We need a pneumatic three-jaw chuck, 8-inch class, that stays bolted to the table of a drill, mill or machining centre. It's for jobbing shops that run their own machines and pay for their own repairs, so a fitter with ordinary hex keys should be able to reseal it. Plan on 1,200 a year, with a works cost under €600.

It should grip with 48 kN in total at 8 bar, and work from 4 bar up. Each jaw should travel 2.5 mm, in under a second. Work weighs up to 30 kg and measures 15 to 180 mm across. Some jobs are held from inside a bore, so it has to push outwards under power too. Expect a clamp a minute over two shifts, so a million clamps is the least it should survive. It works face up under coolant and chips.

Keep it within 300 mm across and 165 mm high including the top jaws, and under 35 kg. It goes on a single 18 mm table T-slot with M16 screws. Customers already own standard 8-inch top jaws: 1.5 mm x 60° serration, 14 mm key, two M12 screws 25 mm apart. Air comes through two 8 mm tubes to G1/4 ports. The machine has its own valve, which stays where it is at a stop, and a pressure switch that ends the cut if the air drops.

---

## What 48 kN and a million clamps ask for

Each jaw must press with 16 kN. The load goes from zero to full at every clamping, so the force path is a fatigue problem. A 30 kg workpiece adds only 30 × 9.81 / 3 = 98 N per jaw. It can stand on steps cut in the top jaws, with no separate rest.

Gripping inside bores needs power both ways, which rules out a spring return. The valve keeps the air on at a stop, so a stop alone calls for no self-locking mechanism. A failed hose does call for check valves, which are still to be added.

## Getting 16 kN per jaw out of 8 bar

| Option | At the brief's limits | Verdict |
|---|---|---|
| A cylinder on each jaw | 16,000 / 0.8 = 20,000 mm², a 160 mm bore lying on its side | No room under 165 mm |
| One central piston in a separate cylinder below | A second 14 mm head and some 10 mm of joint: 174 mm high, about 35 kg | Too high |
| One central piston in the chuck body, with a wedge | 150 mm high | Chosen |

With friction of 0.1, the wedge angle settles as follows, for a 6.2 kN pull per jaw:

| Lean to the axis | Piston travel for 2.5 mm | Force square to each groove | Result |
|---|---|---|---|
| 10° | 14.2 mm | 22.8 kN | Longer stroke, heavier hook load |
| 13° | 10.8 mm | 19.2 kN | Chosen |
| 20° | 6.9 mm | 14.2 kN | 39 kN total, even before guide losses |

With a stroke of 11 mm each jaw would move 11 × tan 13° = 2.54 mm, less 0.05 mm of play in the wedge's groove. That falls 0.01 mm short, so the flange's spigot, where the piston stops, is 5.8 mm high instead of 6. The stroke is then 11.2 mm: 11.2 × tan 13° − 0.05 = 2.54 mm.

The bore is 175 mm and the rod 32 mm. That gives π/4 × (175² − 32²) × 0.8 = 18.6 kN closing. A 160 mm bore would give 15.4 kN, and about 40 kN of grip.

At each jaw, 19.2 × (cos 13° − 0.1 sin 13°) = 18.3 kN points inward. Friction in the guides, which also resist tilting, takes roughly 2 kN. That leaves about 16 kN.

## Stacking it into 150 mm

From the table up:

- base flange, 22 mm
- cylinder, 34 mm
- dividing wall, 14 mm
- wedge space below the jaws, 11 mm
- jaw undercut, 14 mm
- steel over it, 17 mm

The face is therefore at 112 mm. The top jaws sit 1 mm above it and are 37 mm high.

The piston's raised hub meets the cylinder roof when open. Its underside meets the flange's spigot when shut. Both stops are broad, and the shut one carries about 2 MPa (18.6 kN on some 9,300 mm²).

## The hooks, where fatigue decides

Three T-grooves in the wedge hold T-heads on the master jaws, so one wedge both pulls and pushes. Engagement is 19 mm high with the jaws open and 14 mm when shut. At the shut end the two ears, less their grease holes, bear on 2 × (4.5 × 14.4 − 3.1) = 123 mm², or about 156 MPa.

The jaw's neck is 9 mm wide and has a 4 mm grease hole. If only the engaged height carried the load, it would see 19,200 / (9 × 14.4 − 12.6) = 164 MPa, before bending. All roots have a 3 mm radius. Peak root stress is estimated at under 600 MPa, still to be proved by cycling.

This calls for a hard case on a tough core. 16MnCr5 does it for less money than a nickel-chromium grade, which helps the cost aim.

## Guides that stay accurate and greased

Each master jaw has 57 mm shoulders in a T-slot, with 0.05 mm of play in height. The undercut runs straight out into the wedge's bore, so its floor and roof can be ground from end to end.

One nipple at each jaw's tail feeds the sole, shoulders, neck and both sides of the T-head. This matters because dry guides can halve the grip.

## Coolant from above

The cover closes the middle. Each jaw's front runs 0.3 mm beneath it, and the T-nut slot is shut toward the wedge. Some coolant will still pass the jaws. Two 10 mm drains fall at 2° from the wedge's bore to the rim, and a wiper guards the rod seal.

## Top jaws for 15 to 180 mm

The serration sets the jaws in 1.5 mm steps, or 3 mm on diameter. The stroke covers 5 mm on diameter, so settings overlap. Larger work is held in steps cut into soft jaws.

## Materials and processes at 1,200 a year

| Piece | Material | Process | What it asks of the shape |
|---|---|---|---|
| Base flange | C45 | Turned, milled, drilled, ground | Stands on its rim; centre relieved 3 mm |
| Body | 42CrMo4 | Turned from sawn bar, milled, induction-hardened, ground | Slots open to the bore |
| Piston | Aluminium 7075-T6 | Turned, drilled | Rim, seal groove and socket in one chucking |
| Wedge plunger | 16MnCr5 | Turned, grooved on an angle plate, case-hardened, ground | Grooves open at both ends; rod undercut |
| Master jaw, 3 | 16MnCr5 | Milled, broached, case-hardened, ground | Relief beside the neck; round tooth roots |
| Soft jaw, 3 | C45 | Milled, left soft | Straight cuts |
| T-nut, 3 | 42CrMo4 | Milled from pre-hardened bar | Round corners |
| Centre cover | C45 | Turned, milled | Plain disc with flats |

Forging dies for the body would not pay at this volume. An aluminium piston saves about 2 kg over steel.

## Air, screws and bought parts

The left port opens the jaws through a way under the piston. The right port closes them through a riser in the cylinder wall and a plugged cross drilling.

One closing stroke takes 23,250 × 11.2 mm³ = 0.26 litres. In 0.56 s that is about 37 m/s through the 4 mm riser, a ninth of the speed of sound, so small drillings are enough.

Three M8 screws join piston to rod and carry 18.6 / 3 = 6.2 kN each. Tightened to 20 N m, they hold about 12 kN of preload, and threadlocker keeps them there. Six M8 screws hold the flange. O-rings, wiper, screws, nipples and push-in fittings are all bought. There are no cables, and hoses end at the two fittings.

## Assembly and resealing

1. Fit the rod seal and wiper in the body, then slide in the master jaws, about 4.5 mm outside their open place.
2. Lower the wedge from the face. Its grooves draw the jaws in.
3. Fit the sealed piston from below and screw it to the rod.
4. Fit the flange with its dowel and seals, then the cover, plug, fittings and nipples.
5. Slide in the T-nuts and set the top jaws on equal teeth.

The piston, flange and riser seals are reached by bleeding the cylinder, unbolting the chuck from the table, taking off the flange and unscrewing the piston. For the rod seal and wiper, the top jaws, cover and wedge come off too.

## Check against the brief

| Target | Verdict |
|---|---|
| 48 kN at 8 bar | To be tested; 3 × 16.3 = 48.9 kN calculated for greased guides, before seal drag. If it falls short, the bore must grow |
| Works from 4 bar | To be tested; about half the grip |
| 2.5 mm per jaw | Met as drawn: 2.54 mm after play; tolerances may take at most 0.15 mm off the piston's stroke |
| Under a second | To be tested; 0.56 s at an estimated 20 mm/s |
| 30 kg work | Met: 98 N per jaw, under 1% of its 16 kN grip, on the jaw steps |
| 15 to 180 mm | Met: 12 to 17 mm with the jaws three teeth in, and up to 210 mm with steps cut for the larger work |
| Powered outward grip | Met: 19.2 kN on the piston; grip to be measured |
| A million clamps | To be tested |
| Coolant and chips | To be tested; no wipers beside the jaws |
| 300 mm across, 165 mm high | 264 and 150 mm as drawn, 272 mm across the table screws' washers; width to be checked with the check valves fitted |
| Under 35 kg | Met: 30.3 kg, summed from the pieces, which leaves 4.7 kg for the check valves |
| 18 mm T-slot, M16 | Met: two open slots on one line, 18 mm wide |
| Standard 8-inch top jaws | Met: 1.5 mm x 60° teeth, 14 mm key slot, M12 at 25 mm |
| 8 mm tubes, G1/4 ports | Met: two G1/4 ports with 8 mm push-in fittings |
| Resealing with hex keys | Met with 3, 6, 10 and 14 mm keys, but off the table |
| €600 works cost | Not costed, so quotes are needed before release; served by bar stock, 16MnCr5 and bought seals, but the two check valves add to it |

The weak spots are:

- The wedge does not lock, so losing air loses the grip. Holding the work when a hose fails is a need still missed. Before release, a pilot-operated check valve must be added at each port to keep the cylinder charged, with a bleed for servicing. Still to be worked out are the valves' size, their pilot ways, the bleed's place, and room for it all within the 300 mm and above the table, 11 mm below the ports' centres.
- Neglected greasing costs force. The permitted cutting loads therefore follow the grip with dry guides at each supply pressure, down to 4 bar. That grip has still to be measured, and the loads set from it, before release.
- Leaving out jaw wipers keeps the slots simple but lets coolant in. This stays open: if running under coolant and chips fouls the guides, the master jaws must get wipers.
- Sinking the flange screws from below keeps the top clear but makes every reseal a bench job.

The model doesn't have the two check valves and their bleed yet.

design.py (build123d, millimetres) builds the pieces and their assembly, and ends with product, the parts list, where each made piece names the folder of its shop programs. Its other words: bodies: what moves as one, the first standing still; joins: how the copies of a body hold; joints: a tree, each at 0 in the pose drawn; after: joints that move first; holds_by: the pair that keeps a setting, or hand, or load; stops: copies that meet at the end of a range; couples: gears, screws, belts and cables; order: each copy with the way it comes from, and how far; show: about six seconds of the product at work; stands: false if it is held, hung or bolted down; mounted: what a wall, door or bench holds; comes_out: pulls right out; yearly: how many are made in a year; spec: the ratings, loads, sizes and flows of such a product; aside: pushed off its place meanwhile; drives: what moves each axis; tools: tool points with their payload.

FILE: design.py
"""KL08-3: a stationary 8-inch three-jaw wedge chuck with a built-in air cylinder, drawn with its jaws open."""
from math import cos, pi, radians, sin, sqrt, tan

from build123d import *


# Shop standards
PLAY = 0.05                  # close slides and pilots; it comes off the inner piece
LEAD = 0.5                   # lead-in and edge chamfers
DRILL_POINT = 140
REAM = 0.2                   # what a reamer takes
M5, M6, M8, M12 = (5, 0.8, 4.2), (6, 1, 5), (8, 1.25, 6.8), (12, 1.75, 10.2)   # major diameter, pitch, tap drill
G14 = (13.157, 1.337, 11.8)  # G1/4 port (ISO 228) for an R1/4 taper fitting
G116 = (7.723, 0.907, 6.8)   # G1/16 (ISO 228) for an R1/16 taper plug
M5_CLEAR, M8_CLEAR = 5.5, 9

# The motion
JAW_ANGLES = (330, 210, 90)
WEDGE_ANGLE = 13
STROKE = 11.2                  # of the piston
JAW_STROKE = STROKE * tan(radians(WEDGE_ANGLE))

# Base flange
FLANGE_D, FLANGE_T, FLANGE_EDGE = 264, 22, 0.8
FLAT_Y = 111
# The slots take ISO 4762 M16 screws into T-slot nuts, set 244 apart on hard ISO 7092 washers (28 across), which bear on 200 mm2 each
BOLT_SLOT_W, BOLT_SLOT_SPAN, BOLT_SLOT_EDGE = 18, 240, 0.3
PORT_X, PORT_Z = 25, 11
PORT_THREAD, PORT_DRILL = 11.5, 19           # depths
SPIGOT_H, SPIGOT_PLAY = 5.8, 0.1
WELL_D, WELL_Z = 134, 16                     # room for the piston's boss
RELIEF_D, RELIEF_H = 170, 3                  # the flange stands on its rim
OPEN_WAY_D, OPEN_WAY_Y = 6, 55               # air way to the room under the piston
FACE_SEAL = (178, 3)                         # O-ring, bore x cord
FACE_GROOVE_W, FACE_GROOVE_H = 4, 2.3
RISER_SEAL, RISER_SEAT_H = (5, 2), 1.5
BOLT_R, BOLT_COUNT, BOLT_L = 98, 6, 25       # M8 screws from below
BOLT_SINK_D, BOLT_SINK_H = 14, 9
DOWEL_D, DOWEL_L, DOWEL_ANGLE = 6, 16, 90
DOWEL_IN, DOWEL_DRILL = 10, 12               # depths; m6 in H7, and captive between two blind holes
DOWEL_CLEAR, DOWEL_ROOM = 6.5, 8             # in the body: the spigot centres, the dowel only clocks

# Body; heights from its underside
BODY_D, BODY_H, BODY_EDGE = 215, 90, 2
RING_DS, RING_DEPTH = (103, 124, 145), 0.5   # V-grooves to centre the work by
SLOT_W, WAY_W, WAY_H, WAY_Z = 35, 58, 14, 59 # the T-slot of a master jaw
MOUTH_EDGE = 0.8                             # its upright edges at the rim
WAY_END_X, WAY_END_R = 27, 25                # its undercut runs straight out into the wedge's bore, so floor and roof are ground from end to end
BORE_D, BORE_H = 175, 34                     # cylinder
BORE_LEAD = (1.3, 3.6)                       # across and along: 20 degrees for the piston seal
GALLERY_D, GALLERY_H = 177, 7.5              # run-out of the bore; the closing air enters here
ROD_D, WALL_T = 32, 14
ROD_SEAL, ROD_GROOVE_D, ROD_GROOVE_W, ROD_LAND = (32, 3.5), 38, 4.2, 3.5
GLAND_D, GLAND_H = 46, 2                     # it lifts the wiper off the floor of the wedge's bore
WIPER_D, WIPER_FOOT, WIPER_H = 40, 4, 7      # rod wiper 32 x 40 x 4/7
WIPER_RIM_D, WIPER_RIM_H = 38, 1             # the rim that keeps it in
WEDGE_D, FLOOR_D = 80, 79                    # the wedge's bore, and its sunk floor
DRAIN_D, DRAIN_ANGLES = 10, (45, 135)        # coolant and fines leave the wedge's bore at the back
DRAIN_SUNK, DRAIN_FALL, DRAIN_PAST = 1, 2, 2 # under the floor, degrees, and into the bore
RISER_ANGLE, CROSS_Z = 285.5, 29             # the plugged cross drilling
RISER_D, RISER_R = 4, 97.5
PLUG_L, PLUG_SUNK, PLUG_THREAD = 6, 0.6, 8
BOLT_THREAD, BOLT_DRILL = 15, 19

# Centre cover
COVER_D, COVER_T, COVER_GAP, COVER_EDGE = 88, 5, 0.4, 0.3
COVER_FLAT = 37.5
CROWN_D, CROWN_H = 55, 0.6
COVER_SCREW_R = 36
COVER_SCREW_L = 45                           # past the wedge, into the floor of its bore
COVER_SINK_D, COVER_SINK_H = 10.5, 3
COVER_THREAD, COVER_DRILL = 7.5, 9.5
LIFT_THREAD, LIFT_DRILL = 3, 4.6             # the M6 hole is blind, so that nothing falls in

# Piston; heights from the underside of its disc
PISTON_PLAY, PISTON_T = 0.4, 16              # the rod guides it; its rim never meets the bore
HUB_D, HUB_H = 60, 1
BOSS_D, BOSS_H = 130, 9
STEP_D, STEP_Z = 165, 12
# A pneumatic gland for a 5.3 cord (ISO 3601-1): 2% stretch, 12% squeeze, 74% fill; the ring is drawn stretched
PISTON_SEAL, PISTON_GROOVE_D, PISTON_GROOVE_W, PISTON_GROOVE_Z = (162.5, 5.3), 165.8, 6.4, 2.8
SOCKET_H, HEAD_ROOM_D, HEAD_ROOM_H = 8, 34, 9
HUB_SEAL, HUB_GROOVE_D, HUB_GROOVE_W, HUB_GROOVE_DOWN = (32, 2), 35.1, 2.7, 2.3
ROD_SCREW_R, ROD_SCREW_L, ROD_THREAD, ROD_DRILL = 8, 20, 13, 17

# Wedge plunger; heights from the underside of its head
WEDGE_H, WEDGE_Z = 19, 6.2                     # the head, and its height over the jaws' soles when open; shut, it stays 6 off the floor
GROOVE_X = 17.5                              # the floor of a T-groove, level with the soles
GROOVE_W, GROOVE_T, GROOVE_NECK, LIP_T = 30, 8.5, 14, 10
ROOT_R = 3                                   # all roots of the T-grooves and T-heads: under 600 MPa at full pull
NOTCH_W, NOTCH_R = 7, 32.5                   # the cover's screws pass here
ROD_RELIEF_D, ROD_RELIEF_W, ROD_RELIEF_R = 31.4, 2, 0.8   # grinding undercut, DIN 509 form E
ROD_LEAD = (0.8, 2.2)

# Serration: 1.5 x 60 degrees, the metric chuck-jaw standard; the soft jaw's is milled by a pointed cutter
TOOTH_PITCH, TOOTH_ANGLE, TOOTH_CROP = 1.5, 60, 0.25
TOOTH_ROOT_R, TOOTH_ROOT_DOWN = 0.35, 0.6    # the master jaw's flanks are ground hard, and the wheel runs out in round roots
TOOTH_FULL = TOOTH_PITCH / 2 / tan(radians(TOOTH_ANGLE / 2))
TOOTH_H = TOOTH_FULL - TOOTH_CROP

# Soft jaw: the standard 8-inch blank; x from its nose, heights from its tooth tips
JAW_L, JAW_W, JAW_H = 95, 35, 37
# It is set by hand, tooth by tooth: as drawn it grips 21 to 26, four teeth in 10 to 14, eight teeth out 45 to 50;
# with a step cut to suit the work it grips up to 210 outside, and 25 to 230 inside
JAW_NOSE_X, JAW_LIFT = 13, 1                 # its place: from the axis, and over the chuck's face
NOSE_W, NOSE_ANGLE = 16, 30
NOSE_RELIEF_L, NOSE_RELIEF_H = 9.5, 1.5
KEY_W, KEY_H = 14, 5
JAW_HOLE_X, JAW_HOLE_PITCH = 46, 25
JAW_HOLE_D, JAW_SINK_D, JAW_SINK_H, JAW_SINK_EDGE = 13, 19, 22, 1
JAW_EDGE, JAW_FOOT_EDGE = 0.6, 1.1
JAW_SCREW_L = 30

# Master jaw; x from the chuck's axis with the jaw open, heights from its sole
SHOULDER_W, SHOULDER_EDGE = 57, 1
MASTER_FRONT_X = 43                          # the serrated rails begin here
UNDER_COVER, STEP_R = 0.3, 2                 # the jaw's front runs this close under the cover, and keeps the chips out
HOOK_W, HOOK_NECK, HOOK_LEAD, LIP_GAP = 25, 9, 0.8, 0.5
LEAD_SHORT = 2.5                             # the shoulders' lead-in stops this far from the neck
NECK_RELIEF_H, NECK_RELIEF_DEPTH = 3, 0.5
TEE_W, TEE_H, TEE_Z = 21.5, 9.5, 14.5        # for the standard 8-inch T-nut; the T-slot cutter leaves square corners
TEE_END_X, TEE_END_R, KEY_END_X = 40, 8, 41.5             # the T-slot is shut toward the wedge
NIPPLE_Z = TEE_Z / 2
NIPPLE_AF, NIPPLE_H, NIPPLE_L = 7, 3, 6.5    # DIN 3405 A M6
NIPPLE_SINK_D, NIPPLE_SINK_H, NIPPLE_THREAD = 11.5, 4, 8.5 # room for a 7 mm nut driver

# Grease ways in the master jaw; each ends in a face that slides, and stays covered over the whole stroke
GREASE_X, GREASE_WAY_D = 62, 3               # down to the sole, across it, and up through the shoulders
GREASE_GROOVE_R, GREASE_GROOVE_H, GREASE_FROM_X, GREASE_TO_X = 2, 0.8, 48, 94
GREASE_SHOULDER_Y = 23
GREASE_FLANK_D, GREASE_FLANK_Y, GREASE_FLANK_Z = 2.5, 14, 21
GREASE_HOOK_D, GREASE_HOOK_Z, GREASE_MEET_X = 4, 9.5, 56  # on through the T-head to its pushing face
GREASE_SLOT_W, GREASE_SLOT_H, GREASE_SLOT_R = 2.5, 1, 5   # across that face
GREASE_EAR_D, GREASE_EAR_Y = 2, 9.5          # and back through both ears to the pulling faces

# T-nut: the standard 8-inch size, with round corners
NUT_L, NUT_W, NUT_H, NUT_FOOT, NUT_CORNER = 46.5, 20.5, 20.5, 8.5, 5

# Push-in fitting PC8-02: R1/4 to 8 mm tube; heights from the port's face; its sealant-coated taper is drawn parallel
TUBE_D, FITTING_BORE, FITTING_THREAD, FITTING_AF = 8, 6, 9, 14
FITTING_HEX_H, FITTING_H, FITTING_NOSE_D, FITTING_NOSE_R = 9, 12, 13.5, 1.4
COLLAR_D, COLLAR_T, COLLAR_TOP, COLLAR_STEM_D = 15, 2, 15.5, 10.5
BARB_D, BARB_Z, BARB_H = 11.5, 7, 2          # it keeps the collar in
FITTING_TURNS = (15, -7)                     # where the hexagons stop when tight

# Worked out
FACE_Z = FLANGE_T + BODY_H
WAY_FLOOR_Z = FLANGE_T + WAY_Z
PISTON_Z = FLANGE_T + BORE_H - HUB_H - PISTON_T
HUB_TOP = PISTON_T + HUB_H
ROD_L = WAY_FLOOR_Z + WEDGE_Z - (PISTON_Z + HUB_TOP - SOCKET_H)
ROD_GROOVE_Z = BORE_H + ROD_LAND
FLOOR_Z = BORE_H + WALL_T
GLAND_Z = FLOOR_Z + GLAND_H
WIPER_Z = GLAND_Z - WIPER_RIM_H - WIPER_FOOT
DRAIN_RUN = (BODY_D - WEDGE_D) / 2
DRAIN_Z = FLOOR_Z - DRAIN_SUNK + DRAIN_D / 2 - DRAIN_RUN * tan(radians(DRAIN_FALL))      # at the rim
HUB_GROOVE_Z = HUB_TOP - HUB_GROOVE_DOWN - HUB_GROOVE_W
FACE_GROOVE_D = FACE_SEAL[0] + 2 * FACE_SEAL[1]
RISER_SEAT_D = RISER_SEAL[0] + 2 * RISER_SEAL[1]
RISER_XY = (RISER_R * cos(radians(RISER_ANGLE)), RISER_R * sin(radians(RISER_ANGLE)))
BETWEEN_JAWS = [(a + 60) % 360 for a in JAW_ANGLES]
NOSE_L = (JAW_W - NOSE_W) / 2 * tan(radians(NOSE_ANGLE))
JAW_HOLES = (JAW_HOLE_X, JAW_HOLE_X + JAW_HOLE_PITCH)
NUT_X, NUT_Z = JAW_NOSE_X + sum(JAW_HOLES) / 2, WAY_FLOOR_Z + TEE_Z + TEE_H - NUT_FOOT
JAW_TEETH = round((JAW_L - NOSE_RELIEF_L) / TOOTH_PITCH) + 1
MASTER_H = BODY_H - WAY_Z + JAW_LIFT + TOOTH_H - TOOTH_CROP
SHOULDER_H = WAY_H - PLAY
HOOK_H = BODY_H - COVER_T - UNDER_COVER - WAY_Z
HOOK_FRONT, HOOK_BACK, HOOK_L = PLAY / 2, GROOVE_T - PLAY / 2, GROOVE_T + LIP_T + LIP_GAP      # pushing face, pulling faces and the jaw's front, from the groove's floor
GREASE_SLOT_Y = GREASE_EAR_Y + GREASE_EAR_D / 2 - sqrt(GREASE_SLOT_R**2 - (GREASE_SLOT_R - GREASE_SLOT_H)**2)
TAIL_R = BODY_D / 2                          # the tail lies flush with the rim when the jaw is shut
TAIL_X = TAIL_R + round(JAW_STROKE - PLAY, 1)
MASTER_GAP_X = JAW_NOSE_X + JAW_L + 1.5 * TOOTH_PITCH      # the outermost tooth gap
MASTER_TEETH = round((MASTER_GAP_X - MASTER_FRONT_X) / TOOTH_PITCH) + 1
UP = (Align.CENTER, Align.CENTER, Align.MIN)
DOWN = (Align.CENTER, Align.CENTER, Align.MAX)


def polar(r, angle):
    return r * cos(radians(angle)), r * sin(radians(angle))


def mirrored(half):
    """A closed outline from its right half."""
    return [*half, *[(-u, v) for u, v in reversed(half)]]


def incline(n, z):
    """x at height z over the soles of the wedge face that lies n outside the groove's floor."""
    return GROOVE_X + n / cos(radians(WEDGE_ANGLE)) - z * tan(radians(WEDGE_ANGLE))


def across_groove(z, origin_z=0):
    """The place on a groove's floor at height z over the soles: its x is square to the floor, and its z runs up the groove."""
    return Pos(incline(0, z), 0, z - origin_z) * Rot(0, -WEDGE_ANGLE, 0)


def tail(y):
    """x of the master jaw's round tail."""
    return TAIL_X - TAIL_R + sqrt(TAIL_R**2 - y**2)


def lead_ins():
    """On the T-head's three faces and the shoulders: x of the vee, the top that it is cut in, its depth, and the y where it begins."""
    return [(incline(n, top - size) - way * size, top, 2 * size, y) for n, top, way, size, y in (
        (HOOK_FRONT, HOOK_H, 1, HOOK_LEAD, 0), (HOOK_BACK, HOOK_H, -1, HOOK_LEAD, HOOK_NECK / 2 + ROOT_R), (HOOK_L, SHOULDER_H, 1, LEAD, SLOT_W / 2 + LEAD_SHORT))]


def turned(profile):
    """A solid of revolution about z from (radius, z) corners."""
    with BuildPart() as solid:
        with BuildSketch(Plane.XZ):
            Polygon(*profile, align=None)
        revolve(axis=Axis.Z)
    return solid.part


def drilled(d, depth, lead=0, wide_d=None, wide_depth=0):
    """A hole from z = 0 down, with its lead-in, its tapped or reamed length and the drill's point."""
    mouth = (wide_d or d) / 2
    wall = [(mouth + lead, 0), (mouth, -lead)] if lead else [(mouth, 0)]
    if wide_d:
        wall += [(mouth, -wide_depth), (d / 2, -wide_depth)]
    return turned([(0, 0), *wall, (d / 2, -depth), (0, -depth - d / 2 / tan(radians(DRILL_POINT / 2)))])


def tapped(size, thread_depth, drill_depth, lead=LEAD):
    return drilled(size[2], drill_depth, lead, size[0], thread_depth)


def sunk(d, depth, sink_d, sink_depth, lead=LEAD):
    """A counterbored hole from z = 0 down."""
    return turned([(0, 0), (sink_d / 2 + lead, 0), (sink_d / 2, -lead), (sink_d / 2, -sink_depth), (d / 2, -sink_depth), (d / 2, -depth), (0, -depth)])


def vee(depth, length):
    """What a pointed 90 degree cutter cuts from the origin along y, in a face at z = 0 that looks up."""
    with BuildPart() as cut:
        with BuildSketch(Plane.XZ):
            Polygon((-depth, 0), (0, -depth), (depth, 0), align=None)
        extrude(amount=-length)
        Cone(0, depth, depth, align=DOWN)
    return cut.part


def grease_groove(length):
    """What a ball mill cuts along x, in a face at z = 0 that looks up."""
    with BuildPart() as groove:
        with BuildSketch(Plane.XY.offset(GREASE_GROOVE_R - GREASE_GROOVE_H)):
            SlotCenterToCenter(length, 2 * GREASE_GROOVE_R)
            split(bisect_by=Plane.XZ)
        revolve(axis=Axis((0, 0, GREASE_GROOVE_R - GREASE_GROOVE_H), (1, 0, 0)))
    return groove.part


def tooth_gaps(last_x, count, tip_z, way, round_roots=False):
    """The V-gaps of a serration, as a sketch in x and z; way is +1 if the teeth point up."""
    half, knee = TOOTH_H * tan(radians(TOOTH_ANGLE / 2)), (TOOTH_H - TOOTH_ROOT_DOWN) * tan(radians(TOOTH_ANGLE / 2))
    bottom = [(-way * knee, -way * TOOTH_ROOT_DOWN), (way * knee, -way * TOOTH_ROOT_DOWN)] if round_roots else [(0, -way * TOOTH_H)]
    with BuildSketch() as gap:
        Polygon((-way * half, 0), *bottom, (way * half, 0), align=None)
        if round_roots:
            with Locations((0, -way * TOOTH_ROOT_DOWN)):
                Circle(TOOTH_ROOT_R)
    with BuildSketch() as gaps:
        with Locations(*[(last_x - k * TOOTH_PITCH, tip_z) for k in range(count)]):
            add(gap.sketch)
    return gaps.sketch


def make_base_flange():
    r, spigot, top = FLANGE_D / 2, (BORE_D - SPIGOT_PLAY) / 2, FLANGE_T + SPIGOT_H
    with BuildPart() as flange:
        with BuildSketch():
            Circle(r)
            with Locations((0, -FLAT_Y)):
                Rectangle(FLANGE_D, r, align=(Align.CENTER, Align.MAX), mode=Mode.SUBTRACT)
        extrude(amount=FLANGE_T)
        chamfer(flange.edges().group_by(Axis.Z)[-1] + flange.edges().group_by(Axis.Z)[0], FLANGE_EDGE)
        # Two open bolt slots; their edges are only just broken, to leave the washers a full seat
        for z, depth, edge in ((0, FLANGE_T, 0), (0, BOLT_SLOT_EDGE, BOLT_SLOT_EDGE), (FLANGE_T, -BOLT_SLOT_EDGE, BOLT_SLOT_EDGE)):
            with BuildSketch(Plane.XY.offset(z)):
                with PolarLocations(BOLT_SLOT_SPAN / 2 + BOLT_SLOT_W, 2):
                    SlotCenterToCenter(2 * BOLT_SLOT_W, BOLT_SLOT_W + 2 * edge)
            extrude(amount=depth, taper=45 if edge else 0, mode=Mode.SUBTRACT)
        # Spigot that centres the body and stops the piston, with the well for the piston's boss
        add(turned([(0, FLANGE_T), (spigot, FLANGE_T), (spigot, top - LEAD), (spigot - LEAD, top), (0, top)]))
        add(turned([(0, WELL_Z), (WELL_D / 2, WELL_Z), (WELL_D / 2, top - LEAD), (WELL_D / 2 + LEAD, top), (0, top)]), mode=Mode.SUBTRACT)
        add(turned([(0, 0), (RELIEF_D / 2 + RELIEF_H, 0), (RELIEF_D / 2, RELIEF_H), (0, RELIEF_H)]), mode=Mode.SUBTRACT)
        # Seats of the two face seals
        with BuildSketch(Plane.XY.offset(FLANGE_T)):
            Circle(FACE_GROOVE_D / 2)
            Circle(FACE_GROOVE_D / 2 - FACE_GROOVE_W, mode=Mode.SUBTRACT)
        extrude(amount=-FACE_GROOVE_H, mode=Mode.SUBTRACT)
        with Locations((*RISER_XY, FLANGE_T)):
            Cylinder(RISER_SEAT_D / 2, RISER_SEAT_H, align=DOWN, mode=Mode.SUBTRACT)
            add(drilled(RISER_D, FLANGE_T - PORT_Z), mode=Mode.SUBTRACT)
        # Two G1/4 ports: the right one feeds the riser, the left one the well
        with Locations(*[Location((x, -FLAT_Y, PORT_Z), (90, 0, 0)) for x in (-PORT_X, PORT_X)]):
            add(tapped(G14, PORT_THREAD, PORT_DRILL), mode=Mode.SUBTRACT)
        with Locations(Location((-PORT_X, -FLAT_Y, PORT_Z), (90, 0, 0))):
            add(drilled(OPEN_WAY_D, FLAT_Y - OPEN_WAY_Y + OPEN_WAY_D / 2), mode=Mode.SUBTRACT)
        with Locations((-PORT_X, -OPEN_WAY_Y, WELL_Z)):
            add(drilled(RISER_D, WELL_Z - PORT_Z), mode=Mode.SUBTRACT)
        # Screws from below, and the dowel
        with Locations(*[Location((*polar(BOLT_R, 360 * k / BOLT_COUNT), 0), (180, 0, 0)) for k in range(BOLT_COUNT)]):
            add(sunk(M8_CLEAR, FLANGE_T, BOLT_SINK_D, BOLT_SINK_H), mode=Mode.SUBTRACT)
        with Locations((*polar(BOLT_R, DOWEL_ANGLE), FLANGE_T)):
            add(drilled(DOWEL_D - REAM, DOWEL_DRILL, LEAD, DOWEL_D, DOWEL_IN), mode=Mode.SUBTRACT)
    return flange.part


def make_body():
    r, bore, rod, wedge, recess = BODY_D / 2, BORE_D / 2, ROD_D / 2, WEDGE_D / 2, COVER_D / 2
    gland, rim, seat, mouth = GLAND_D / 2, WIPER_RIM_D / 2, BODY_H - COVER_T, sqrt(r**2 - (SLOT_W / 2)**2)
    with BuildPart() as body:
        with BuildSketch(Plane.XZ):
            Polygon((bore + BORE_LEAD[0], 0), (r - LEAD, 0), (r, LEAD), (r, BODY_H - BODY_EDGE), (r - BODY_EDGE, BODY_H),
                    (recess + LEAD, BODY_H), (recess, BODY_H - LEAD), (recess, seat), (wedge + LEAD, seat), (wedge, seat - LEAD), (wedge, GLAND_Z),
                    (FLOOR_D / 2, GLAND_Z), (FLOOR_D / 2, FLOOR_Z), (gland, FLOOR_Z), (gland, GLAND_Z), (rim + LEAD, GLAND_Z), (rim, GLAND_Z - LEAD), (rim, WIPER_Z),
                    (rod + LEAD, WIPER_Z), (rod, WIPER_Z - LEAD), (rod, BORE_H + LEAD), (rod + LEAD, BORE_H), (bore, BORE_H), (bore, BORE_LEAD[1]), align=None)
            with Locations((0, BORE_H - GALLERY_H)):
                Rectangle(GALLERY_D / 2, GALLERY_H, align=Align.MIN, mode=Mode.SUBTRACT)
            with Locations((0, ROD_GROOVE_Z)):
                Rectangle(ROD_GROOVE_D / 2, ROD_GROOVE_W, align=Align.MIN, mode=Mode.SUBTRACT)
            with Locations((0, WIPER_Z)):
                Rectangle(WIPER_D / 2, WIPER_FOOT, align=Align.MIN, mode=Mode.SUBTRACT)
            with Locations(*[(d / 2, BODY_H) for d in RING_DS]):
                Polygon((-RING_DEPTH, 0), (0, -RING_DEPTH), (RING_DEPTH, 0), align=None, mode=Mode.SUBTRACT)
        revolve(axis=Axis.Z)
        # Three T-slots for the master jaws
        for angle in JAW_ANGLES:
            with BuildSketch(Plane.YZ.rotated((0, 0, angle))):
                Polygon(*mirrored([(SLOT_W / 2, WAY_Z), (SLOT_W / 2, BODY_H - LEAD), (SLOT_W / 2 + LEAD, BODY_H)]), align=None)
            extrude(amount=r, mode=Mode.SUBTRACT)
            with BuildSketch(Plane.XY.offset(WAY_Z).rotated((0, 0, angle))):
                with Locations((WAY_END_X - WAY_END_R, 0)):
                    RectangleRounded(BODY_D, WAY_W, WAY_END_R, align=(Align.MIN, Align.CENTER))
            extrude(amount=WAY_H, mode=Mode.SUBTRACT)
            with BuildSketch(Plane.XY.offset(WAY_Z + WAY_H).rotated((0, 0, angle))):
                with Locations((mouth, SLOT_W / 2), (mouth, -SLOT_W / 2)):
                    RegularPolygon(MOUTH_EDGE, 4)
            extrude(amount=BODY_H, mode=Mode.SUBTRACT)
        # Floor of the wedge's bore: the cover's screws, and two drains that fall toward the rim
        with Locations(*[(*polar(COVER_SCREW_R, a), FLOOR_Z) for a in BETWEEN_JAWS]):
            add(tapped(M5, COVER_THREAD, COVER_DRILL, 0), mode=Mode.SUBTRACT)
        with Locations(*[Rot(0, 0, a) * Pos(r, 0, DRAIN_Z) * Rot(0, 90 + DRAIN_FALL, 0) for a in DRAIN_ANGLES]):
            add(drilled(DRAIN_D, DRAIN_RUN + DRAIN_PAST, LEAD), mode=Mode.SUBTRACT)
            Cone(DRAIN_D / 2 + LEAD, DRAIN_D / 2 + 2 * LEAD, LEAD, align=UP, mode=Mode.SUBTRACT)
        # Underside: flange screws, dowel and air riser
        with Locations(*[Location((*polar(BOLT_R, 360 * k / BOLT_COUNT), 0), (180, 0, 0)) for k in range(BOLT_COUNT)]):
            add(tapped(M8, BOLT_THREAD, BOLT_DRILL), mode=Mode.SUBTRACT)
        with Locations(Location((*polar(BOLT_R, DOWEL_ANGLE), 0), (180, 0, 0))):
            add(drilled(DOWEL_CLEAR, DOWEL_ROOM, LEAD), mode=Mode.SUBTRACT)
        with Locations(Location((*RISER_XY, 0), (180, 0, 0))):
            add(drilled(RISER_D, CROSS_Z), mode=Mode.SUBTRACT)
        # Cross drilling from the riser to the gallery; its mouth is plugged
        with Locations(Rot(0, 0, RISER_ANGLE) * Pos(r, 0, CROSS_Z) * Rot(0, 90, 0)):
            add(tapped(G116, PLUG_THREAD, r - RISER_R), mode=Mode.SUBTRACT)
            add(drilled(RISER_D, r - bore), mode=Mode.SUBTRACT)
    return body.part


def make_piston():
    r, socket, heads = (BORE_D - PISTON_PLAY) / 2, ROD_D / 2, HEAD_ROOM_D / 2
    with BuildPart() as piston:
        with BuildSketch(Plane.XZ):
            Polygon((0, HEAD_ROOM_H - BOSS_H), (heads, HEAD_ROOM_H - BOSS_H), (heads, LEAD - BOSS_H), (heads + LEAD, -BOSS_H),
                    (BOSS_D / 2 - LEAD, -BOSS_H), (BOSS_D / 2, LEAD - BOSS_H), (BOSS_D / 2, 0), (r - LEAD, 0), (r, LEAD),
                    (r, STEP_Z - LEAD), (r - LEAD, STEP_Z), (STEP_D / 2, STEP_Z), (STEP_D / 2, PISTON_T - LEAD), (STEP_D / 2 - LEAD, PISTON_T),
                    (HUB_D / 2 + HUB_H, PISTON_T), (HUB_D / 2, HUB_TOP), (socket + LEAD, HUB_TOP), (socket, HUB_TOP - LEAD),
                    (socket, HUB_TOP - SOCKET_H), (0, HUB_TOP - SOCKET_H), align=None)
            with Locations((PISTON_GROOVE_D / 2, PISTON_GROOVE_Z)):
                Rectangle(r, PISTON_GROOVE_W, align=Align.MIN, mode=Mode.SUBTRACT)
            with Locations((0, HUB_GROOVE_Z)):
                Rectangle(HUB_GROOVE_D / 2, HUB_GROOVE_W, align=Align.MIN, mode=Mode.SUBTRACT)
        revolve(axis=Axis.Z)
        with Locations(*[polar(ROD_SCREW_R, a) for a in BETWEEN_JAWS]):
            Hole(M8_CLEAR / 2)
    return piston.part


def make_wedge_plunger():
    r, rod, relief = (WEDGE_D - PLAY) / 2, (ROD_D - PLAY) / 2, ROD_RELIEF_D / 2
    neck, lip = GROOVE_NECK / 2, GROOVE_T + LIP_T
    with BuildPart() as wedge:
        with BuildSketch(Plane.XZ):
            outline = Polygon((0, -ROD_L), (rod - ROD_LEAD[0], -ROD_L), (rod, ROD_LEAD[1] - ROD_L), (rod, -ROD_RELIEF_W), (relief, -ROD_RELIEF_W / 2), (relief, 0),
                              (r - LEAD, 0), (r, LEAD), (r, WEDGE_H - LEAD), (r - LEAD, WEDGE_H), (0, WEDGE_H), align=None)
            fillet(outline.vertices().sort_by_distance((relief, 0, 0))[0], ROD_RELIEF_R)
        revolve(axis=Axis.Z)
        # Three T-grooves that lean toward the axis as they rise, each behind a flat
        for angle in JAW_ANGLES:
            with BuildSketch(Plane(Rot(0, 0, angle) * across_groove(WEDGE_Z, WEDGE_Z))):
                RectangleRounded(GROOVE_T, GROOVE_W, ROOT_R, align=(Align.MIN, Align.CENTER))
                side = [(GROOVE_T, neck + LEAD), (GROOVE_T + LEAD, neck), (lip - LEAD, neck), (lip, neck + LEAD), (lip, r), (r, r)]
                Polygon(*[(n, -y) for n, y in side], *reversed(side), align=None)
            extrude(amount=2 * WEDGE_H, both=True, mode=Mode.SUBTRACT)
        with BuildSketch():
            with PolarLocations(NOTCH_R + 2 * NOTCH_W, len(BETWEEN_JAWS), BETWEEN_JAWS[0]):
                SlotOverall(4 * NOTCH_W, NOTCH_W)
        extrude(amount=WEDGE_H, mode=Mode.SUBTRACT)
        with Locations(*[Location((*polar(ROD_SCREW_R, a), -ROD_L), (180, 0, 0)) for a in BETWEEN_JAWS]):
            add(tapped(M8, ROD_THREAD, ROD_DRILL), mode=Mode.SUBTRACT)
    return wedge.part


def make_master_jaw():
    shoulder, neck, hook, relief_top = SHOULDER_W / 2, (SLOT_W - PLAY) / 2, HOOK_W / 2, SHOULDER_H + NECK_RELIEF_H
    corner = [(tail(shoulder) - SHOULDER_EDGE, shoulder), (tail(shoulder - SHOULDER_EDGE), shoulder - SHOULDER_EDGE)]
    with BuildPart() as jaw:
        # Shoulders and neck, with a grinding relief between them
        with BuildSketch(Plane.YZ):
            Polygon(*mirrored([(shoulder - SHOULDER_EDGE, 0), (shoulder, SHOULDER_EDGE), (shoulder, SHOULDER_H - SHOULDER_EDGE), (shoulder - SHOULDER_EDGE, SHOULDER_H),
                               (neck - NECK_RELIEF_DEPTH, SHOULDER_H), (neck - NECK_RELIEF_DEPTH, relief_top), (neck, relief_top), (neck, MASTER_H)]), align=None)
        extrude(amount=TAIL_X)
        # Round tail with broken corners, and the step that runs under the cover
        with BuildSketch():
            with BuildLine():
                sides = Polyline(*[(x, -y) for x, y in reversed(corner)], (0, -shoulder), (0, shoulder), *corner)
                ThreePointArc(sides @ 1, (TAIL_X, 0), sides @ 0)
            make_face()
        extrude(amount=MASTER_H, mode=Mode.INTERSECT)
        with BuildSketch(Plane.XZ):
            with Locations((MASTER_FRONT_X, HOOK_H)):
                RectangleRounded(TAIL_X, MASTER_H, STEP_R, align=(Align.MAX, Align.MIN))
        extrude(amount=shoulder, both=True, mode=Mode.SUBTRACT)
        # Inclined T-head for the wedge, with round roots at both ends of its neck
        with BuildSketch(Plane(across_groove(0))):
            side = [(HOOK_FRONT, hook - LEAD), (HOOK_FRONT + LEAD, hook), (HOOK_BACK - LEAD, hook), (HOOK_BACK, hook - LEAD), (HOOK_BACK, HOOK_NECK / 2), (HOOK_L, HOOK_NECK / 2),
                    (HOOK_L, shoulder - SHOULDER_EDGE), (HOOK_L + SHOULDER_EDGE, shoulder), (2 * TAIL_X, shoulder)]
            outline = Polygon(*[(n, -y) for n, y in side], *reversed(side), align=None)
            fillet([v for v in outline.vertices() if abs(v.Y) < GROOVE_NECK / 2], ROOT_R)
        extrude(amount=TAIL_X, both=True, mode=Mode.INTERSECT)
        # Lead-ins on top of the T-head and the shoulders
        for x, top, depth, y in lead_ins():
            with Locations(Location((x, y, top)), Location((x, -y, top), (0, 0, 180))):
                add(vee(depth, shoulder), mode=Mode.SUBTRACT)
        # T-slot for the nut, and the serration
        for end, width, radius, height in ((TEE_END_X, TEE_W, TEE_END_R, TEE_H), (KEY_END_X, KEY_W, NUT_CORNER, MASTER_H)):
            with BuildSketch(Plane.XY.offset(TEE_Z)):
                with Locations((end, 0)):
                    RectangleRounded(TAIL_X, width, radius, align=(Align.MIN, Align.CENTER))
            extrude(amount=height, mode=Mode.SUBTRACT)
        with BuildSketch(Plane.XZ):
            add(tooth_gaps(MASTER_GAP_X, MASTER_TEETH, MASTER_H, 1, round_roots=True))
        extrude(amount=shoulder, both=True, mode=Mode.SUBTRACT)
        # Grease: the nipple's gallery, and its way on through the T-head to the pushing face and both pulling faces
        with Locations(Location((TAIL_X, 0, NIPPLE_Z), (0, 90, 0))):
            Cylinder(NIPPLE_SINK_D / 2, NIPPLE_SINK_H, align=DOWN, mode=Mode.SUBTRACT)
        with Locations(Location((TAIL_X - NIPPLE_SINK_H, 0, NIPPLE_Z), (0, 90, 0))):
            add(tapped(M6, NIPPLE_THREAD, TAIL_X - NIPPLE_SINK_H - GREASE_MEET_X, 0), mode=Mode.SUBTRACT)
        with Locations(Location((0, 0, GREASE_HOOK_Z), (0, -90, 0))):
            add(drilled(GREASE_HOOK_D, GREASE_MEET_X), mode=Mode.SUBTRACT)
        with BuildSketch(Plane(across_groove(GREASE_HOOK_Z))):
            with Locations((GREASE_SLOT_H - GREASE_SLOT_R, 0)):
                SlotCenterToCenter(2 * GREASE_SLOT_Y, 2 * GREASE_SLOT_R, rotation=90)
        extrude(amount=GREASE_SLOT_W / 2, both=True, mode=Mode.SUBTRACT)
        with Locations(*[across_groove(GREASE_HOOK_Z) * Location((0, way * GREASE_EAR_Y, 0), (0, 90, 0)) for way in (1, -1)]):
            Cylinder(GREASE_EAR_D / 2, GROOVE_T, align=UP, mode=Mode.SUBTRACT)
        # Its branch to the sole, the tops of the shoulders and the flanks of the neck
        middle, length = (GREASE_FROM_X + GREASE_TO_X) / 2, GREASE_TO_X - GREASE_FROM_X
        with Locations(Location((GREASE_X, 0, 0), (180, 0, 0))):
            add(drilled(GREASE_WAY_D, NIPPLE_Z), mode=Mode.SUBTRACT)
            add(grease_groove(2 * GREASE_SHOULDER_Y), rotation=(0, 0, 90), mode=Mode.SUBTRACT)
            with GridLocations(0, 2 * GREASE_SHOULDER_Y, 1, 2):
                add(drilled(GREASE_WAY_D, SHOULDER_H), mode=Mode.SUBTRACT)
            with GridLocations(0, 2 * GREASE_FLANK_Y, 1, 2):
                add(drilled(GREASE_FLANK_D, GREASE_FLANK_Z + GREASE_FLANK_D / 2), mode=Mode.SUBTRACT)
        with Locations(Location((middle, 0, 0), (180, 0, 0)), *[Pos(middle, way * GREASE_SHOULDER_Y, SHOULDER_H) for way in (1, -1)]):
            add(grease_groove(length), mode=Mode.SUBTRACT)
        with Locations(*[Location((GREASE_X, way * neck, GREASE_FLANK_Z), (-way * 90, 0, 0)) for way in (1, -1)]):
            add(drilled(GREASE_EAR_D, neck - GREASE_FLANK_Y), mode=Mode.SUBTRACT)
    return jaw.part


def make_soft_jaw():
    side = JAW_W / 2
    with BuildPart() as jaw:
        with BuildSketch():
            Polygon((0, -NOSE_W / 2), (NOSE_L, -side), (JAW_L - JAW_EDGE, -side), (JAW_L, JAW_EDGE - side),
                    (JAW_L, side - JAW_EDGE), (JAW_L - JAW_EDGE, side), (NOSE_L, side), (0, NOSE_W / 2), align=None)
        extrude(amount=JAW_H)
        chamfer(jaw.edges().group_by(Axis.Z)[-1], JAW_EDGE)
        # Underside: key groove, broken long edges, relief under the nose and serration
        with BuildSketch(Plane.YZ):
            Rectangle(KEY_W, 2 * KEY_H)
            with Locations((side, 0), (-side, 0)):
                RegularPolygon(JAW_FOOT_EDGE, 4)
        extrude(amount=JAW_L, mode=Mode.SUBTRACT)
        with BuildSketch(Plane.XZ):
            Rectangle(NOSE_RELIEF_L, NOSE_RELIEF_H, align=Align.MIN)
            add(tooth_gaps(JAW_L, JAW_TEETH, 0, -1))
        extrude(amount=side, both=True, mode=Mode.SUBTRACT)
        with Locations(*[(x, 0, JAW_H) for x in JAW_HOLES]):
            add(sunk(JAW_HOLE_D, JAW_H, JAW_SINK_D, JAW_SINK_H, JAW_SINK_EDGE), mode=Mode.SUBTRACT)
    return jaw.part


def make_t_nut():
    neck, foot = (KEY_W - PLAY) / 2, NUT_W / 2
    with BuildPart() as nut:
        with BuildSketch(Plane.YZ):
            Polygon(*mirrored([(foot - LEAD, 0), (foot, LEAD), (foot, NUT_FOOT), (neck, NUT_FOOT), (neck, NUT_H - LEAD), (neck - LEAD, NUT_H)]), align=None)
        extrude(amount=NUT_L / 2, both=True)
        for z, height, half in ((0, NUT_FOOT, foot), (NUT_FOOT, NUT_H, neck)):
            with BuildSketch(Plane.XY.offset(z)):
                Rectangle(NUT_L, NUT_W)
                RectangleRounded(NUT_L, 2 * half, NUT_CORNER, mode=Mode.SUBTRACT)
            extrude(amount=height, mode=Mode.SUBTRACT)
        with GridLocations(JAW_HOLE_PITCH, 0, 2, 1):
            Hole(M12[0] / 2)
    return nut.part


def make_centre_cover():
    r, crown = (COVER_D - COVER_GAP) / 2, CROWN_D / 2
    with BuildPart() as cover:
        with BuildSketch(Plane.XZ):
            Polygon((0, 0), (r - LEAD, 0), (r, LEAD), (r, COVER_T - COVER_EDGE), (r - COVER_EDGE, COVER_T), (crown, COVER_T),
                    (crown - CROWN_H, COVER_T + CROWN_H), (0, COVER_T + CROWN_H), align=None)
        revolve(axis=Axis.Z)
        # Flats that clear the master jaws
        with Locations(*[Rot(0, 0, a) * Pos(COVER_FLAT, 0, 0) for a in JAW_ANGLES]):
            Box(r, COVER_D, COVER_T, align=(Align.MIN, Align.CENTER, Align.MIN), mode=Mode.SUBTRACT)
        with Locations(*[(*polar(COVER_SCREW_R, a), COVER_T) for a in BETWEEN_JAWS]):
            add(sunk(M5_CLEAR, COVER_T, COVER_SINK_D, COVER_SINK_H), mode=Mode.SUBTRACT)
        # M6 to lift the cover out
        with Locations((0, 0, COVER_T + CROWN_H)):
            add(sunk(M6[2], LIFT_DRILL, M6[0], LIFT_THREAD, COVER_EDGE), mode=Mode.SUBTRACT)
    return cover.part


# Bought parts

def make_cap_screw(d, length, head_d, key):
    """ISO 4762."""
    with BuildPart() as screw:
        add(turned([(0, -length), (d / 2 - 0.6, -length), (d / 2, 0.6 - length), (d / 2, 0), (head_d / 2, 0), (head_d / 2, 0.9 * d), (head_d / 2 - 0.09 * d, d), (0, d)]))
        with BuildSketch(Plane.XY.offset(d)):
            RegularPolygon(key / 2, 6, major_radius=False)
        extrude(amount=-0.55 * d, mode=Mode.SUBTRACT)
    return screw.part


def make_cover_screw():
    """ISO 7380 M5."""
    d, head_d, head_h, rim, crown_d, key = M5[0], 9.5, 2.75, 0.4, 3.8, 3
    with BuildPart() as screw:
        with BuildSketch(Plane.XZ):
            with BuildLine():
                Polyline((crown_d / 2, head_h), (0, head_h), (0, -COVER_SCREW_L), (d / 2 - 0.6, -COVER_SCREW_L), (d / 2, 0.6 - COVER_SCREW_L), (d / 2, 0), (head_d / 2, 0), (head_d / 2, rim))
                RadiusArc((head_d / 2, rim), (crown_d / 2, head_h), -d)
            make_face()
        revolve(axis=Axis.Z)
        with BuildSketch(Plane.XY.offset(head_h)):
            RegularPolygon(key / 2, 6, major_radius=False)
        extrude(amount=-0.6 * head_h, mode=Mode.SUBTRACT)
    return screw.part


def make_passage_plug():
    """R1/16 socket plug; its 1:16 taper is drawn parallel."""
    r, key = G116[0] / 2, 4
    with BuildPart() as plug:
        add(turned([(0, -PLUG_L), (r - 0.6, -PLUG_L), (r, 0.6 - PLUG_L), (r, 0), (0, 0)]))
        with BuildSketch():
            RegularPolygon(key / 2, 6, major_radius=False)
        extrude(amount=-PLUG_L / 2, mode=Mode.SUBTRACT)
    return plug.part


def make_dowel():
    """ISO 2338."""
    with BuildPart() as dowel:
        Cylinder(DOWEL_D / 2, DOWEL_L, align=UP)
        chamfer(dowel.edges().filter_by(GeomType.CIRCLE), 0.6)
    return dowel.part


def make_o_ring(bore, cord):
    with BuildPart() as ring:
        Torus((bore + cord) / 2, cord / 2)
    return ring.part


def make_rod_wiper():
    """Its lip is drawn free, 0.3 into the rod."""
    lip, heel, foot, neck = ROD_D / 2 - 0.3, ROD_D / 2 + 0.6, WIPER_D / 2, WIPER_RIM_D / 2 - 0.2
    return turned([(heel, 0), (foot, 0), (foot, WIPER_FOOT), (neck, WIPER_FOOT), (neck, WIPER_FOOT + WIPER_RIM_H), (heel, WIPER_H), (lip, WIPER_H), (heel, WIPER_FOOT)])


def make_grease_nipple():
    with BuildPart() as nipple:
        with BuildSketch():
            RegularPolygon(NIPPLE_AF / 2, 6, major_radius=False)
        extrude(amount=NIPPLE_H)
        Cylinder(M6[0] / 2, NIPPLE_L, align=DOWN)
        with Locations((0, 0, NIPPLE_H)):
            Cone(1, 2.5, 1.2, align=DOWN, mode=Mode.SUBTRACT)
    return nipple.part


def make_air_fitting():
    corner, nose = FITTING_AF / 2 / cos(radians(30)), FITTING_NOSE_D / 2
    with BuildPart() as fitting:
        with BuildSketch():
            RegularPolygon(FITTING_AF / 2, 6, major_radius=False, rotation=30)
        extrude(amount=FITTING_H)
        add(turned([(0, 0), (nose, 0), (corner + 0.1, 1), (corner + 0.1, FITTING_HEX_H - 1), (nose, FITTING_HEX_H), (nose, FITTING_H), (0, FITTING_H)]), mode=Mode.INTERSECT)
        fillet(fitting.edges().group_by(Axis.Z)[-1], FITTING_NOSE_R)
        Cylinder(G14[0] / 2, FITTING_THREAD, align=DOWN)
        Hole(FITTING_BORE / 2)
        with Locations((0, 0, FITTING_H)):
            Hole(TUBE_D / 2, FITTING_H + 2)
            Hole(COLLAR_STEM_D / 2, FITTING_H - BARB_Z)
        with Locations((0, 0, BARB_Z)):
            Cylinder(BARB_D / 2, BARB_H, align=UP, mode=Mode.SUBTRACT)
    return fitting.part


def make_release_collar():
    r, stem, under = COLLAR_D / 2, COLLAR_STEM_D / 2, COLLAR_TOP - COLLAR_T
    with BuildPart() as collar:
        add(turned([(TUBE_D / 2, BARB_Z), (stem, BARB_Z), (BARB_D / 2, BARB_Z + BARB_H), (stem, BARB_Z + BARB_H), (stem, under), (r, under), (r, COLLAR_TOP), (TUBE_D / 2, COLLAR_TOP)]))
        fillet(collar.edges().filter_by(GeomType.CIRCLE).group_by(Axis.Z)[-1], 0.5)
    return collar.part

if __name__ == "__main__":
    master_jaw, soft_jaw, t_nut, nipple = make_master_jaw(), make_soft_jaw(), make_t_nut(), make_grease_nipple()
    jaw_screw, cover_screw = make_cap_screw(M12[0], JAW_SCREW_L, 18, 10), make_cover_screw()
    flange_screw, piston_screw = make_cap_screw(M8[0], BOLT_L, 13, 6), make_cap_screw(M8[0], ROD_SCREW_L, 13, 6)
    fitting, collar = make_air_fitting(), make_release_collar()
    jaws = [Rot(0, 0, a) for a in JAW_ANGLES]
    ports = [Location((x, -FLAT_Y, PORT_Z), (90, 0, -turn)) for x, turn in zip((-PORT_X, PORT_X), FITTING_TURNS)]
    seat_z = FACE_Z + JAW_LIFT
    assembly = Compound(children=[
        Location((0, 0, 0)) * make_base_flange(),  # Base flange-1
        Location((0, 0, FLANGE_T)) * make_body(),  # Body-1
        Location((0, 0, PISTON_Z)) * make_piston(),  # Piston-1
        Location((0, 0, WAY_FLOOR_Z + WEDGE_Z)) * make_wedge_plunger(),  # Wedge plunger-1
        Location((0, 0, FACE_Z - COVER_T)) * make_centre_cover(),  # Centre cover-1
        *[jaw * Pos(0, 0, WAY_FLOOR_Z) * master_jaw for jaw in jaws],  # Master jaw
        *[jaw * Pos(JAW_NOSE_X, 0, seat_z) * soft_jaw for jaw in jaws],  # Soft jaw
        *[jaw * Pos(NUT_X, 0, NUT_Z) * t_nut for jaw in jaws],  # T-nut
        *[jaw * Pos(JAW_NOSE_X + x, 0, seat_z + JAW_H - JAW_SINK_H) * jaw_screw for jaw in jaws for x in JAW_HOLES],  # Jaw screw
        *[jaw * Location((TAIL_X - NIPPLE_SINK_H, 0, WAY_FLOOR_Z + NIPPLE_Z), (0, 90, 0)) * nipple for jaw in jaws],  # Grease nipple
        *[Location((*polar(COVER_SCREW_R, a), FACE_Z - COVER_SINK_H)) * cover_screw for a in BETWEEN_JAWS],  # Cover screw
        *[Location((*polar(ROD_SCREW_R, a), PISTON_Z - BOSS_H + HEAD_ROOM_H), (180, 0, 0)) * piston_screw for a in BETWEEN_JAWS],  # Piston screw
        *[Location((*polar(BOLT_R, 360 * k / BOLT_COUNT), BOLT_SINK_H), (180, 0, 0)) * flange_screw for k in range(BOLT_COUNT)],  # Flange screw
        Location((*polar(BOLT_R, DOWEL_ANGLE), FLANGE_T - DOWEL_IN)) * make_dowel(),  # Dowel-1
        Location((0, 0, PISTON_Z + PISTON_GROOVE_Z + PISTON_GROOVE_W / 2)) * make_o_ring(PISTON_GROOVE_D, PISTON_SEAL[1]),  # Piston seal-1
        Location((0, 0, PISTON_Z + HUB_GROOVE_Z + HUB_GROOVE_W / 2)) * make_o_ring(*HUB_SEAL),  # Hub seal-1
        Location((0, 0, FLANGE_T + ROD_GROOVE_Z + ROD_GROOVE_W / 2)) * make_o_ring(*ROD_SEAL),  # Rod seal-1
        Location((0, 0, FLANGE_T + WIPER_Z)) * make_rod_wiper(),  # Rod wiper-1
        Location((0, 0, FLANGE_T - FACE_GROOVE_H / 2)) * make_o_ring(*FACE_SEAL),  # Flange seal-1
        Location((*RISER_XY, FLANGE_T - RISER_SEAT_H / 2)) * make_o_ring(*RISER_SEAL),  # Riser seal-1
        Rot(0, 0, RISER_ANGLE) * Location((BODY_D / 2 - PLUG_SUNK, 0, FLANGE_T + CROSS_Z), (0, 90, 0)) * make_passage_plug(),  # Passage plug-1
        ports[0] * fitting,  # Opening fitting-1
        ports[1] * fitting,  # Closing fitting-1
        ports[0] * collar,  # Red collar-1
        ports[1] * collar,  # Blue collar-1
    ])


def outward(angle):
    return [*polar(1, angle), 0]


def copies(name, count):
    return [f"{name}-{k + 1}" for k in range(count)]


def o_ring(size):
    return {"bought": f"ORING {size[0]}x{size[1]}", "material": "rubber NBR", "finish": "black rubber"}


def thread(size, length):
    return [{"male": True, "d": size[0], "pitch": size[1], "from": [0, 0, 0], "to": [0, 0, -length]}]


PRESSURE = 0.8               # MPa, the top of the marked range 0.4 to 0.8
PULL = round(PRESSURE * pi / 4 * (BORE_D**2 - ROD_D**2))      # N, closing
GRIP = 48000                 # N, the three jaws together, greased (friction 0.1); dry guides can halve it
PAYLOAD = 30
ENTRY = (HOOK_H - WEDGE_Z) * tan(radians(WEDGE_ANGLE))   # the master jaws stand this far out when the wedge meets their heads
FITTING = "push-in fitting PC8-02, R1/4 to 8 mm tube, 1 MPa"
JAWS = list(enumerate(JAW_ANGLES, 1))
GRIP_Z = FACE_Z + JAW_LIFT + JAW_H / 2
SCREWS = [(k, a, 2 * k - 1 + n, JAW_NOSE_X + x) for k, a in JAWS for n, x in enumerate(JAW_HOLES)]      # jaw, its angle, screw, its radius
SCREW_TURNS = 11             # until a jaw screw leaves its nut
NUT_IN, NUT_OUT = KEY_END_X - NUT_X + NUT_L / 2, TAIL_X - NUT_X + NUT_L / 2      # at the end of its slot, and clear of the master jaw


def slackened(k):
    """One turn on both screws of a jaw."""
    return {f"screw {n}": 360 for jaw, _, n, _ in SCREWS if jaw == k}


product = {
    "name": "KL08-3 stationary pneumatic three-jaw chuck",
    "yearly": 1200,
    "pieces": {
        "Base flange": {"folder": "base_flange", "material": "steel C45", "finish": "bright steel"},
        "Body": {"folder": "body", "material": "alloy steel 42CrMo4", "finish": "ground steel"},
        "Piston": {"folder": "piston", "material": "aluminium 7075-T6", "finish": "aluminium"},
        "Wedge plunger": {"folder": "wedge_plunger", "material": "case-hardening steel 16MnCr5", "finish": "blackened steel"},      # the black is a phosphate coat
        "Master jaw": {"folder": "master_jaw", "material": "case-hardening steel 16MnCr5", "finish": "ground steel"},
        "Soft jaw": {"folder": "soft_jaw", "material": "steel C45", "finish": "bright steel"},
        "T-nut": {"folder": "t_nut", "material": "alloy steel 42CrMo4", "finish": "blackened steel"},
        "Centre cover": {"folder": "centre_cover", "material": "steel C45", "finish": "blackened steel"},
        # Cap screws are of grade 12.9: 108 N m on the jaws, 20 on the piston, 35 on the flange
        "Jaw screw": {"bought": f"ISO4762 M12x{JAW_SCREW_L}", "finish": "blackened steel"},
        "Cover screw": {"bought": f"ISO7380 M5x{COVER_SCREW_L}", "finish": "blackened steel"},
        "Piston screw": {"bought": f"ISO4762 M8x{ROD_SCREW_L}", "finish": "blackened steel"},
        "Flange screw": {"bought": f"ISO4762 M8x{BOLT_L}", "finish": "blackened steel"},
        "Passage plug": {"bought": "hexagon socket taper plug R1/16", "material": "steel", "finish": "blackened steel", "grams": 1.5, "threads": thread(G116, PLUG_L)},
        "Dowel": {"bought": f"ISO2338 {DOWEL_D}x{DOWEL_L}"},
        "Piston seal": o_ring(PISTON_SEAL),
        "Hub seal": o_ring(HUB_SEAL),
        "Rod seal": o_ring(ROD_SEAL),
        "Rod wiper": {"bought": f"rod wiper {ROD_D}x{WIPER_D}x{WIPER_FOOT}/{WIPER_H}", "material": "rubber NBR", "finish": "black rubber", "grams": 2.5},
        "Flange seal": o_ring(FACE_SEAL),
        "Riser seal": o_ring(RISER_SEAL),
        "Grease nipple": {"bought": "flush grease nipple DIN 3405 A M6", "material": "steel", "finish": "zinc steel", "grams": 2, "threads": thread(M6, NIPPLE_L)},
        "Opening fitting": {"bought": f"{FITTING}, red", "material": "brass", "finish": "nickel", "grams": 16, "threads": thread(G14, FITTING_THREAD)},
        "Closing fitting": {"bought": f"{FITTING}, blue", "material": "brass", "finish": "nickel", "grams": 16, "threads": thread(G14, FITTING_THREAD)},
        "Red collar": {"bought": f"{FITTING}, red", "material": "acetal (POM)", "finish": "#f0503c plastic", "grams": 1},
        "Blue collar": {"bought": f"{FITTING}, blue", "material": "acetal (POM)", "finish": "#3c8ce6 plastic", "grams": 1},
    },
    "bodies": {
        "frame": ["Base flange-1", "Body-1"],
        "piston": ["Piston-1", "Wedge plunger-1", "Piston seal-1", "Hub seal-1", *copies("Piston screw", 3)],
        **{f"jaw {k}": [f"Master jaw-{k}", f"Grease nipple-{k}"] for k, _ in JAWS},
        **{f"nut {k}": [f"T-nut-{k}"] for k, _ in JAWS},
        **{f"top jaw {k}": [f"Soft jaw-{k}"] for k, _ in JAWS},
        **{f"screw {n}": [f"Jaw screw-{n}"] for _, _, n, _ in SCREWS},
    },
    # Threadlocker on the piston's screws, whose load comes and goes; the plug's glue is pipe sealant
    "joins": [*[[screw, "Wedge plunger-1", "glue"] for screw in copies("Piston screw", 3)], ["Passage plug-1", "Body-1", "glue"]],
    "joints": [
        {"name": "piston", "type": "slide", "on": "frame", "moves": "piston", "at": [0, 0, PISTON_Z], "axis": [0, 0, 1], "range": [-STROKE, 0]},
        *[{"name": f"jaw {k}", "type": "slide", "on": "frame", "moves": f"jaw {k}", "at": [*polar(GREASE_X, a), WAY_FLOOR_Z + WAY_H / 2], "axis": outward(a), "range": [-JAW_STROKE, 0]} for k, a in JAWS],
        # Setting a top jaw by hand: slacken its screws, lift it out of the teeth, and slide it with its nut, or right out to change it.
        # It seats only in steps of 1.5, and is worked from 6 in to 12 out, where the nut is still inside the rim
        *[{"name": f"setting {k}", "type": "slide", "on": f"jaw {k}", "moves": f"nut {k}", "at": [*polar(NUT_X, a), NUT_Z + NUT_FOOT], "axis": outward(a), "range": [NUT_IN, NUT_OUT],
           "comes_out": True, "after": {**slackened(k), f"lift {k}": M12[1]}, "holds_by": [f"Soft jaw-{k}", f"Master jaw-{k}"]} for k, a in JAWS],
        *[{"name": f"lift {k}", "type": "slide", "on": f"nut {k}", "moves": f"top jaw {k}", "at": [*polar(NUT_X, a), NUT_Z + NUT_H], "axis": [0, 0, 1], "range": [0, M12[1]],
           "after": slackened(k), "holds_by": [f"Jaw screw-{2 * k}", f"Soft jaw-{k}"]} for k, a in JAWS],
        *[{"name": f"screw {n}", "type": "screw", "on": f"nut {k}", "moves": f"screw {n}", "at": [*polar(x, a), NUT_Z + NUT_H], "axis": [0, 0, 1], "pitch": M12[1],
           "range": [0, 360 * SCREW_TURNS], "comes_out": True} for k, a, n, x in SCREWS],
    ],
    "stops": [{"joint": "piston", "at": 0, "between": ["Piston-1", "Body-1"]}, {"joint": "piston", "at": -STROKE, "between": ["Piston-1", "Base flange-1"]},
              *[{"joint": f"setting {k}", "at": NUT_IN, "between": [f"T-nut-{k}", f"Master jaw-{k}"]} for k, _ in JAWS],
              *[{"joint": f"lift {k}", "at": 0, "between": [f"Soft jaw-{k}", f"Master jaw-{k}"]} for k, _ in JAWS],
              *[{"joint": f"lift {k}", "at": M12[1], "between": [f"Soft jaw-{k}", f"Jaw screw-{2 * k}"]} for k, _ in JAWS]],
    "couples": [{"follows": f"jaw {k}", "drive": "piston", "ratio": JAW_STROKE / STROKE, "between": [f"Master jaw-{k}", "Wedge plunger-1"]} for k, _ in JAWS],
    # There are no electrics. The only supply is air at 0.4 to 0.8 MPa from the machine's 5/2 valve: blue closes the jaws and red opens them
    # The wedge does not lock itself: the air holds the work, so the valve stays on at a stop, and the machine's pressure switch ends the cut
    "drives": [{"joint": "piston", "by": ["Body-1", "Piston-1"], "rated": PULL, "peak": PULL, "speed": 20}],      # the speed is an estimate
    "tools": [{"on": "Soft jaw-1", "at": [*polar(JAW_NOSE_X, JAW_ANGLES[0]), GRIP_Z], "payload_kg": PAYLOAD}],      # all three jaws share the work
    "stands": False, "mounted": ["Base flange-1"],      # at work it is screwed to the machine's table through its two slots
    "order": [
        {"put": ["Body-1"]},
        {"put": ["Rod seal-1"], "from": [0, 0, 1], "travel": 60},
        {"put": ["Rod wiper-1"], "from": [0, 0, 1], "travel": 50},
        *[{"put": [f"Master jaw-{k}"], "from": outward(a), "travel": 100} for k, a in JAWS],
        # The jaws do not stay aside: the wedge draws them in over its last 20 mm
        {"put": ["Wedge plunger-1"], "from": [0, 0, 1], "travel": 70, "aside": {f"Master jaw-{k}": [*polar(ENTRY, a), 0] for k, a in JAWS}},
        {"group": "piston", "steps": [{"put": ["Piston-1"]}, {"put": ["Piston seal-1"], "from": [0, 0, 1], "travel": 20}, {"put": ["Hub seal-1"], "from": [0, 0, 1], "travel": 10}]},
        {"put": ["@piston"], "from": [0, 0, -1], "travel": 40},
        {"put": copies("Piston screw", 3), "from": [0, 0, -1], "travel": 45},
        {"group": "base", "steps": [{"put": ["Base flange-1"]}, {"put": ["Dowel-1", "Flange seal-1", "Riser seal-1"], "from": [0, 0, 1], "travel": 20}]},
        {"put": ["@base"], "from": [0, 0, -1], "travel": 20},
        {"put": copies("Flange screw", BOLT_COUNT), "from": [0, 0, -1], "travel": 40},
        {"put": ["Centre cover-1"], "from": [0, 0, 1], "travel": 15},
        {"put": copies("Cover screw", 3), "from": [0, 0, 1], "travel": 55},
        {"put": ["Passage plug-1"], "from": outward(RISER_ANGLE), "travel": 15},
        {"put": ["Opening fitting-1", "Red collar-1"], "from": [0, -1, 0], "travel": 20},
        {"put": ["Closing fitting-1", "Blue collar-1"], "from": [0, -1, 0], "travel": 20},
        *[{"put": [f"Grease nipple-{k}"], "from": outward(a), "travel": 15} for k, a in JAWS],
        *[{"put": [f"T-nut-{k}"], "from": outward(a), "travel": 70} for k, a in JAWS],
        {"put": copies("Soft jaw", 3), "from": [0, 0, 1], "travel": 20},
        {"put": copies("Jaw screw", 6), "from": [0, 0, 1], "travel": 60},
    ],
    "show": [{"move": {"piston": -STROKE}, "seconds": 1.5}, {"move": {"piston": 0}, "seconds": 1.5}, {"move": {"piston": -STROKE}, "seconds": 1.5}, {"move": {"piston": 0}, "seconds": 1.5}],
    "spec": {
        "grams": 30300,
        "mates": [["Base flange-1", "G1/4"]],
        # One piston drives all three jaws at once; each is given its third of the pull
        "work": [{"drive": "piston", "by": "fluid", "out": f"jaw {k}", "travel": round(JAW_STROKE - PLAY, 1), "newtons": GRIP / 3, "rated": PULL / 3} for k, _ in JAWS],
        "loads": [{"in": "Body-1", "bar": 10 * PRESSURE},
                  *[{"on": f"Soft jaw-{k}", "newtons": GRIP / 3, "way": outward(a), "at": [*polar(JAW_NOSE_X, a), GRIP_Z]} for k, a in JAWS]],
        "flows": [{"of": "air", "bar": 10 * PRESSURE, "in": [PORT_X, -FLAT_Y - FITTING_H, PORT_Z], "out": [0, (BORE_D + STEP_D) / 4, FLANGE_T + CROSS_Z], "bore": RISER_D - 0.5},
                  {"of": "air", "bar": 10 * PRESSURE, "in": [-PORT_X, -FLAT_Y - FITTING_H, PORT_Z], "out": [0, 0, FLANGE_T], "bore": RISER_D - 0.5}],
    },
}
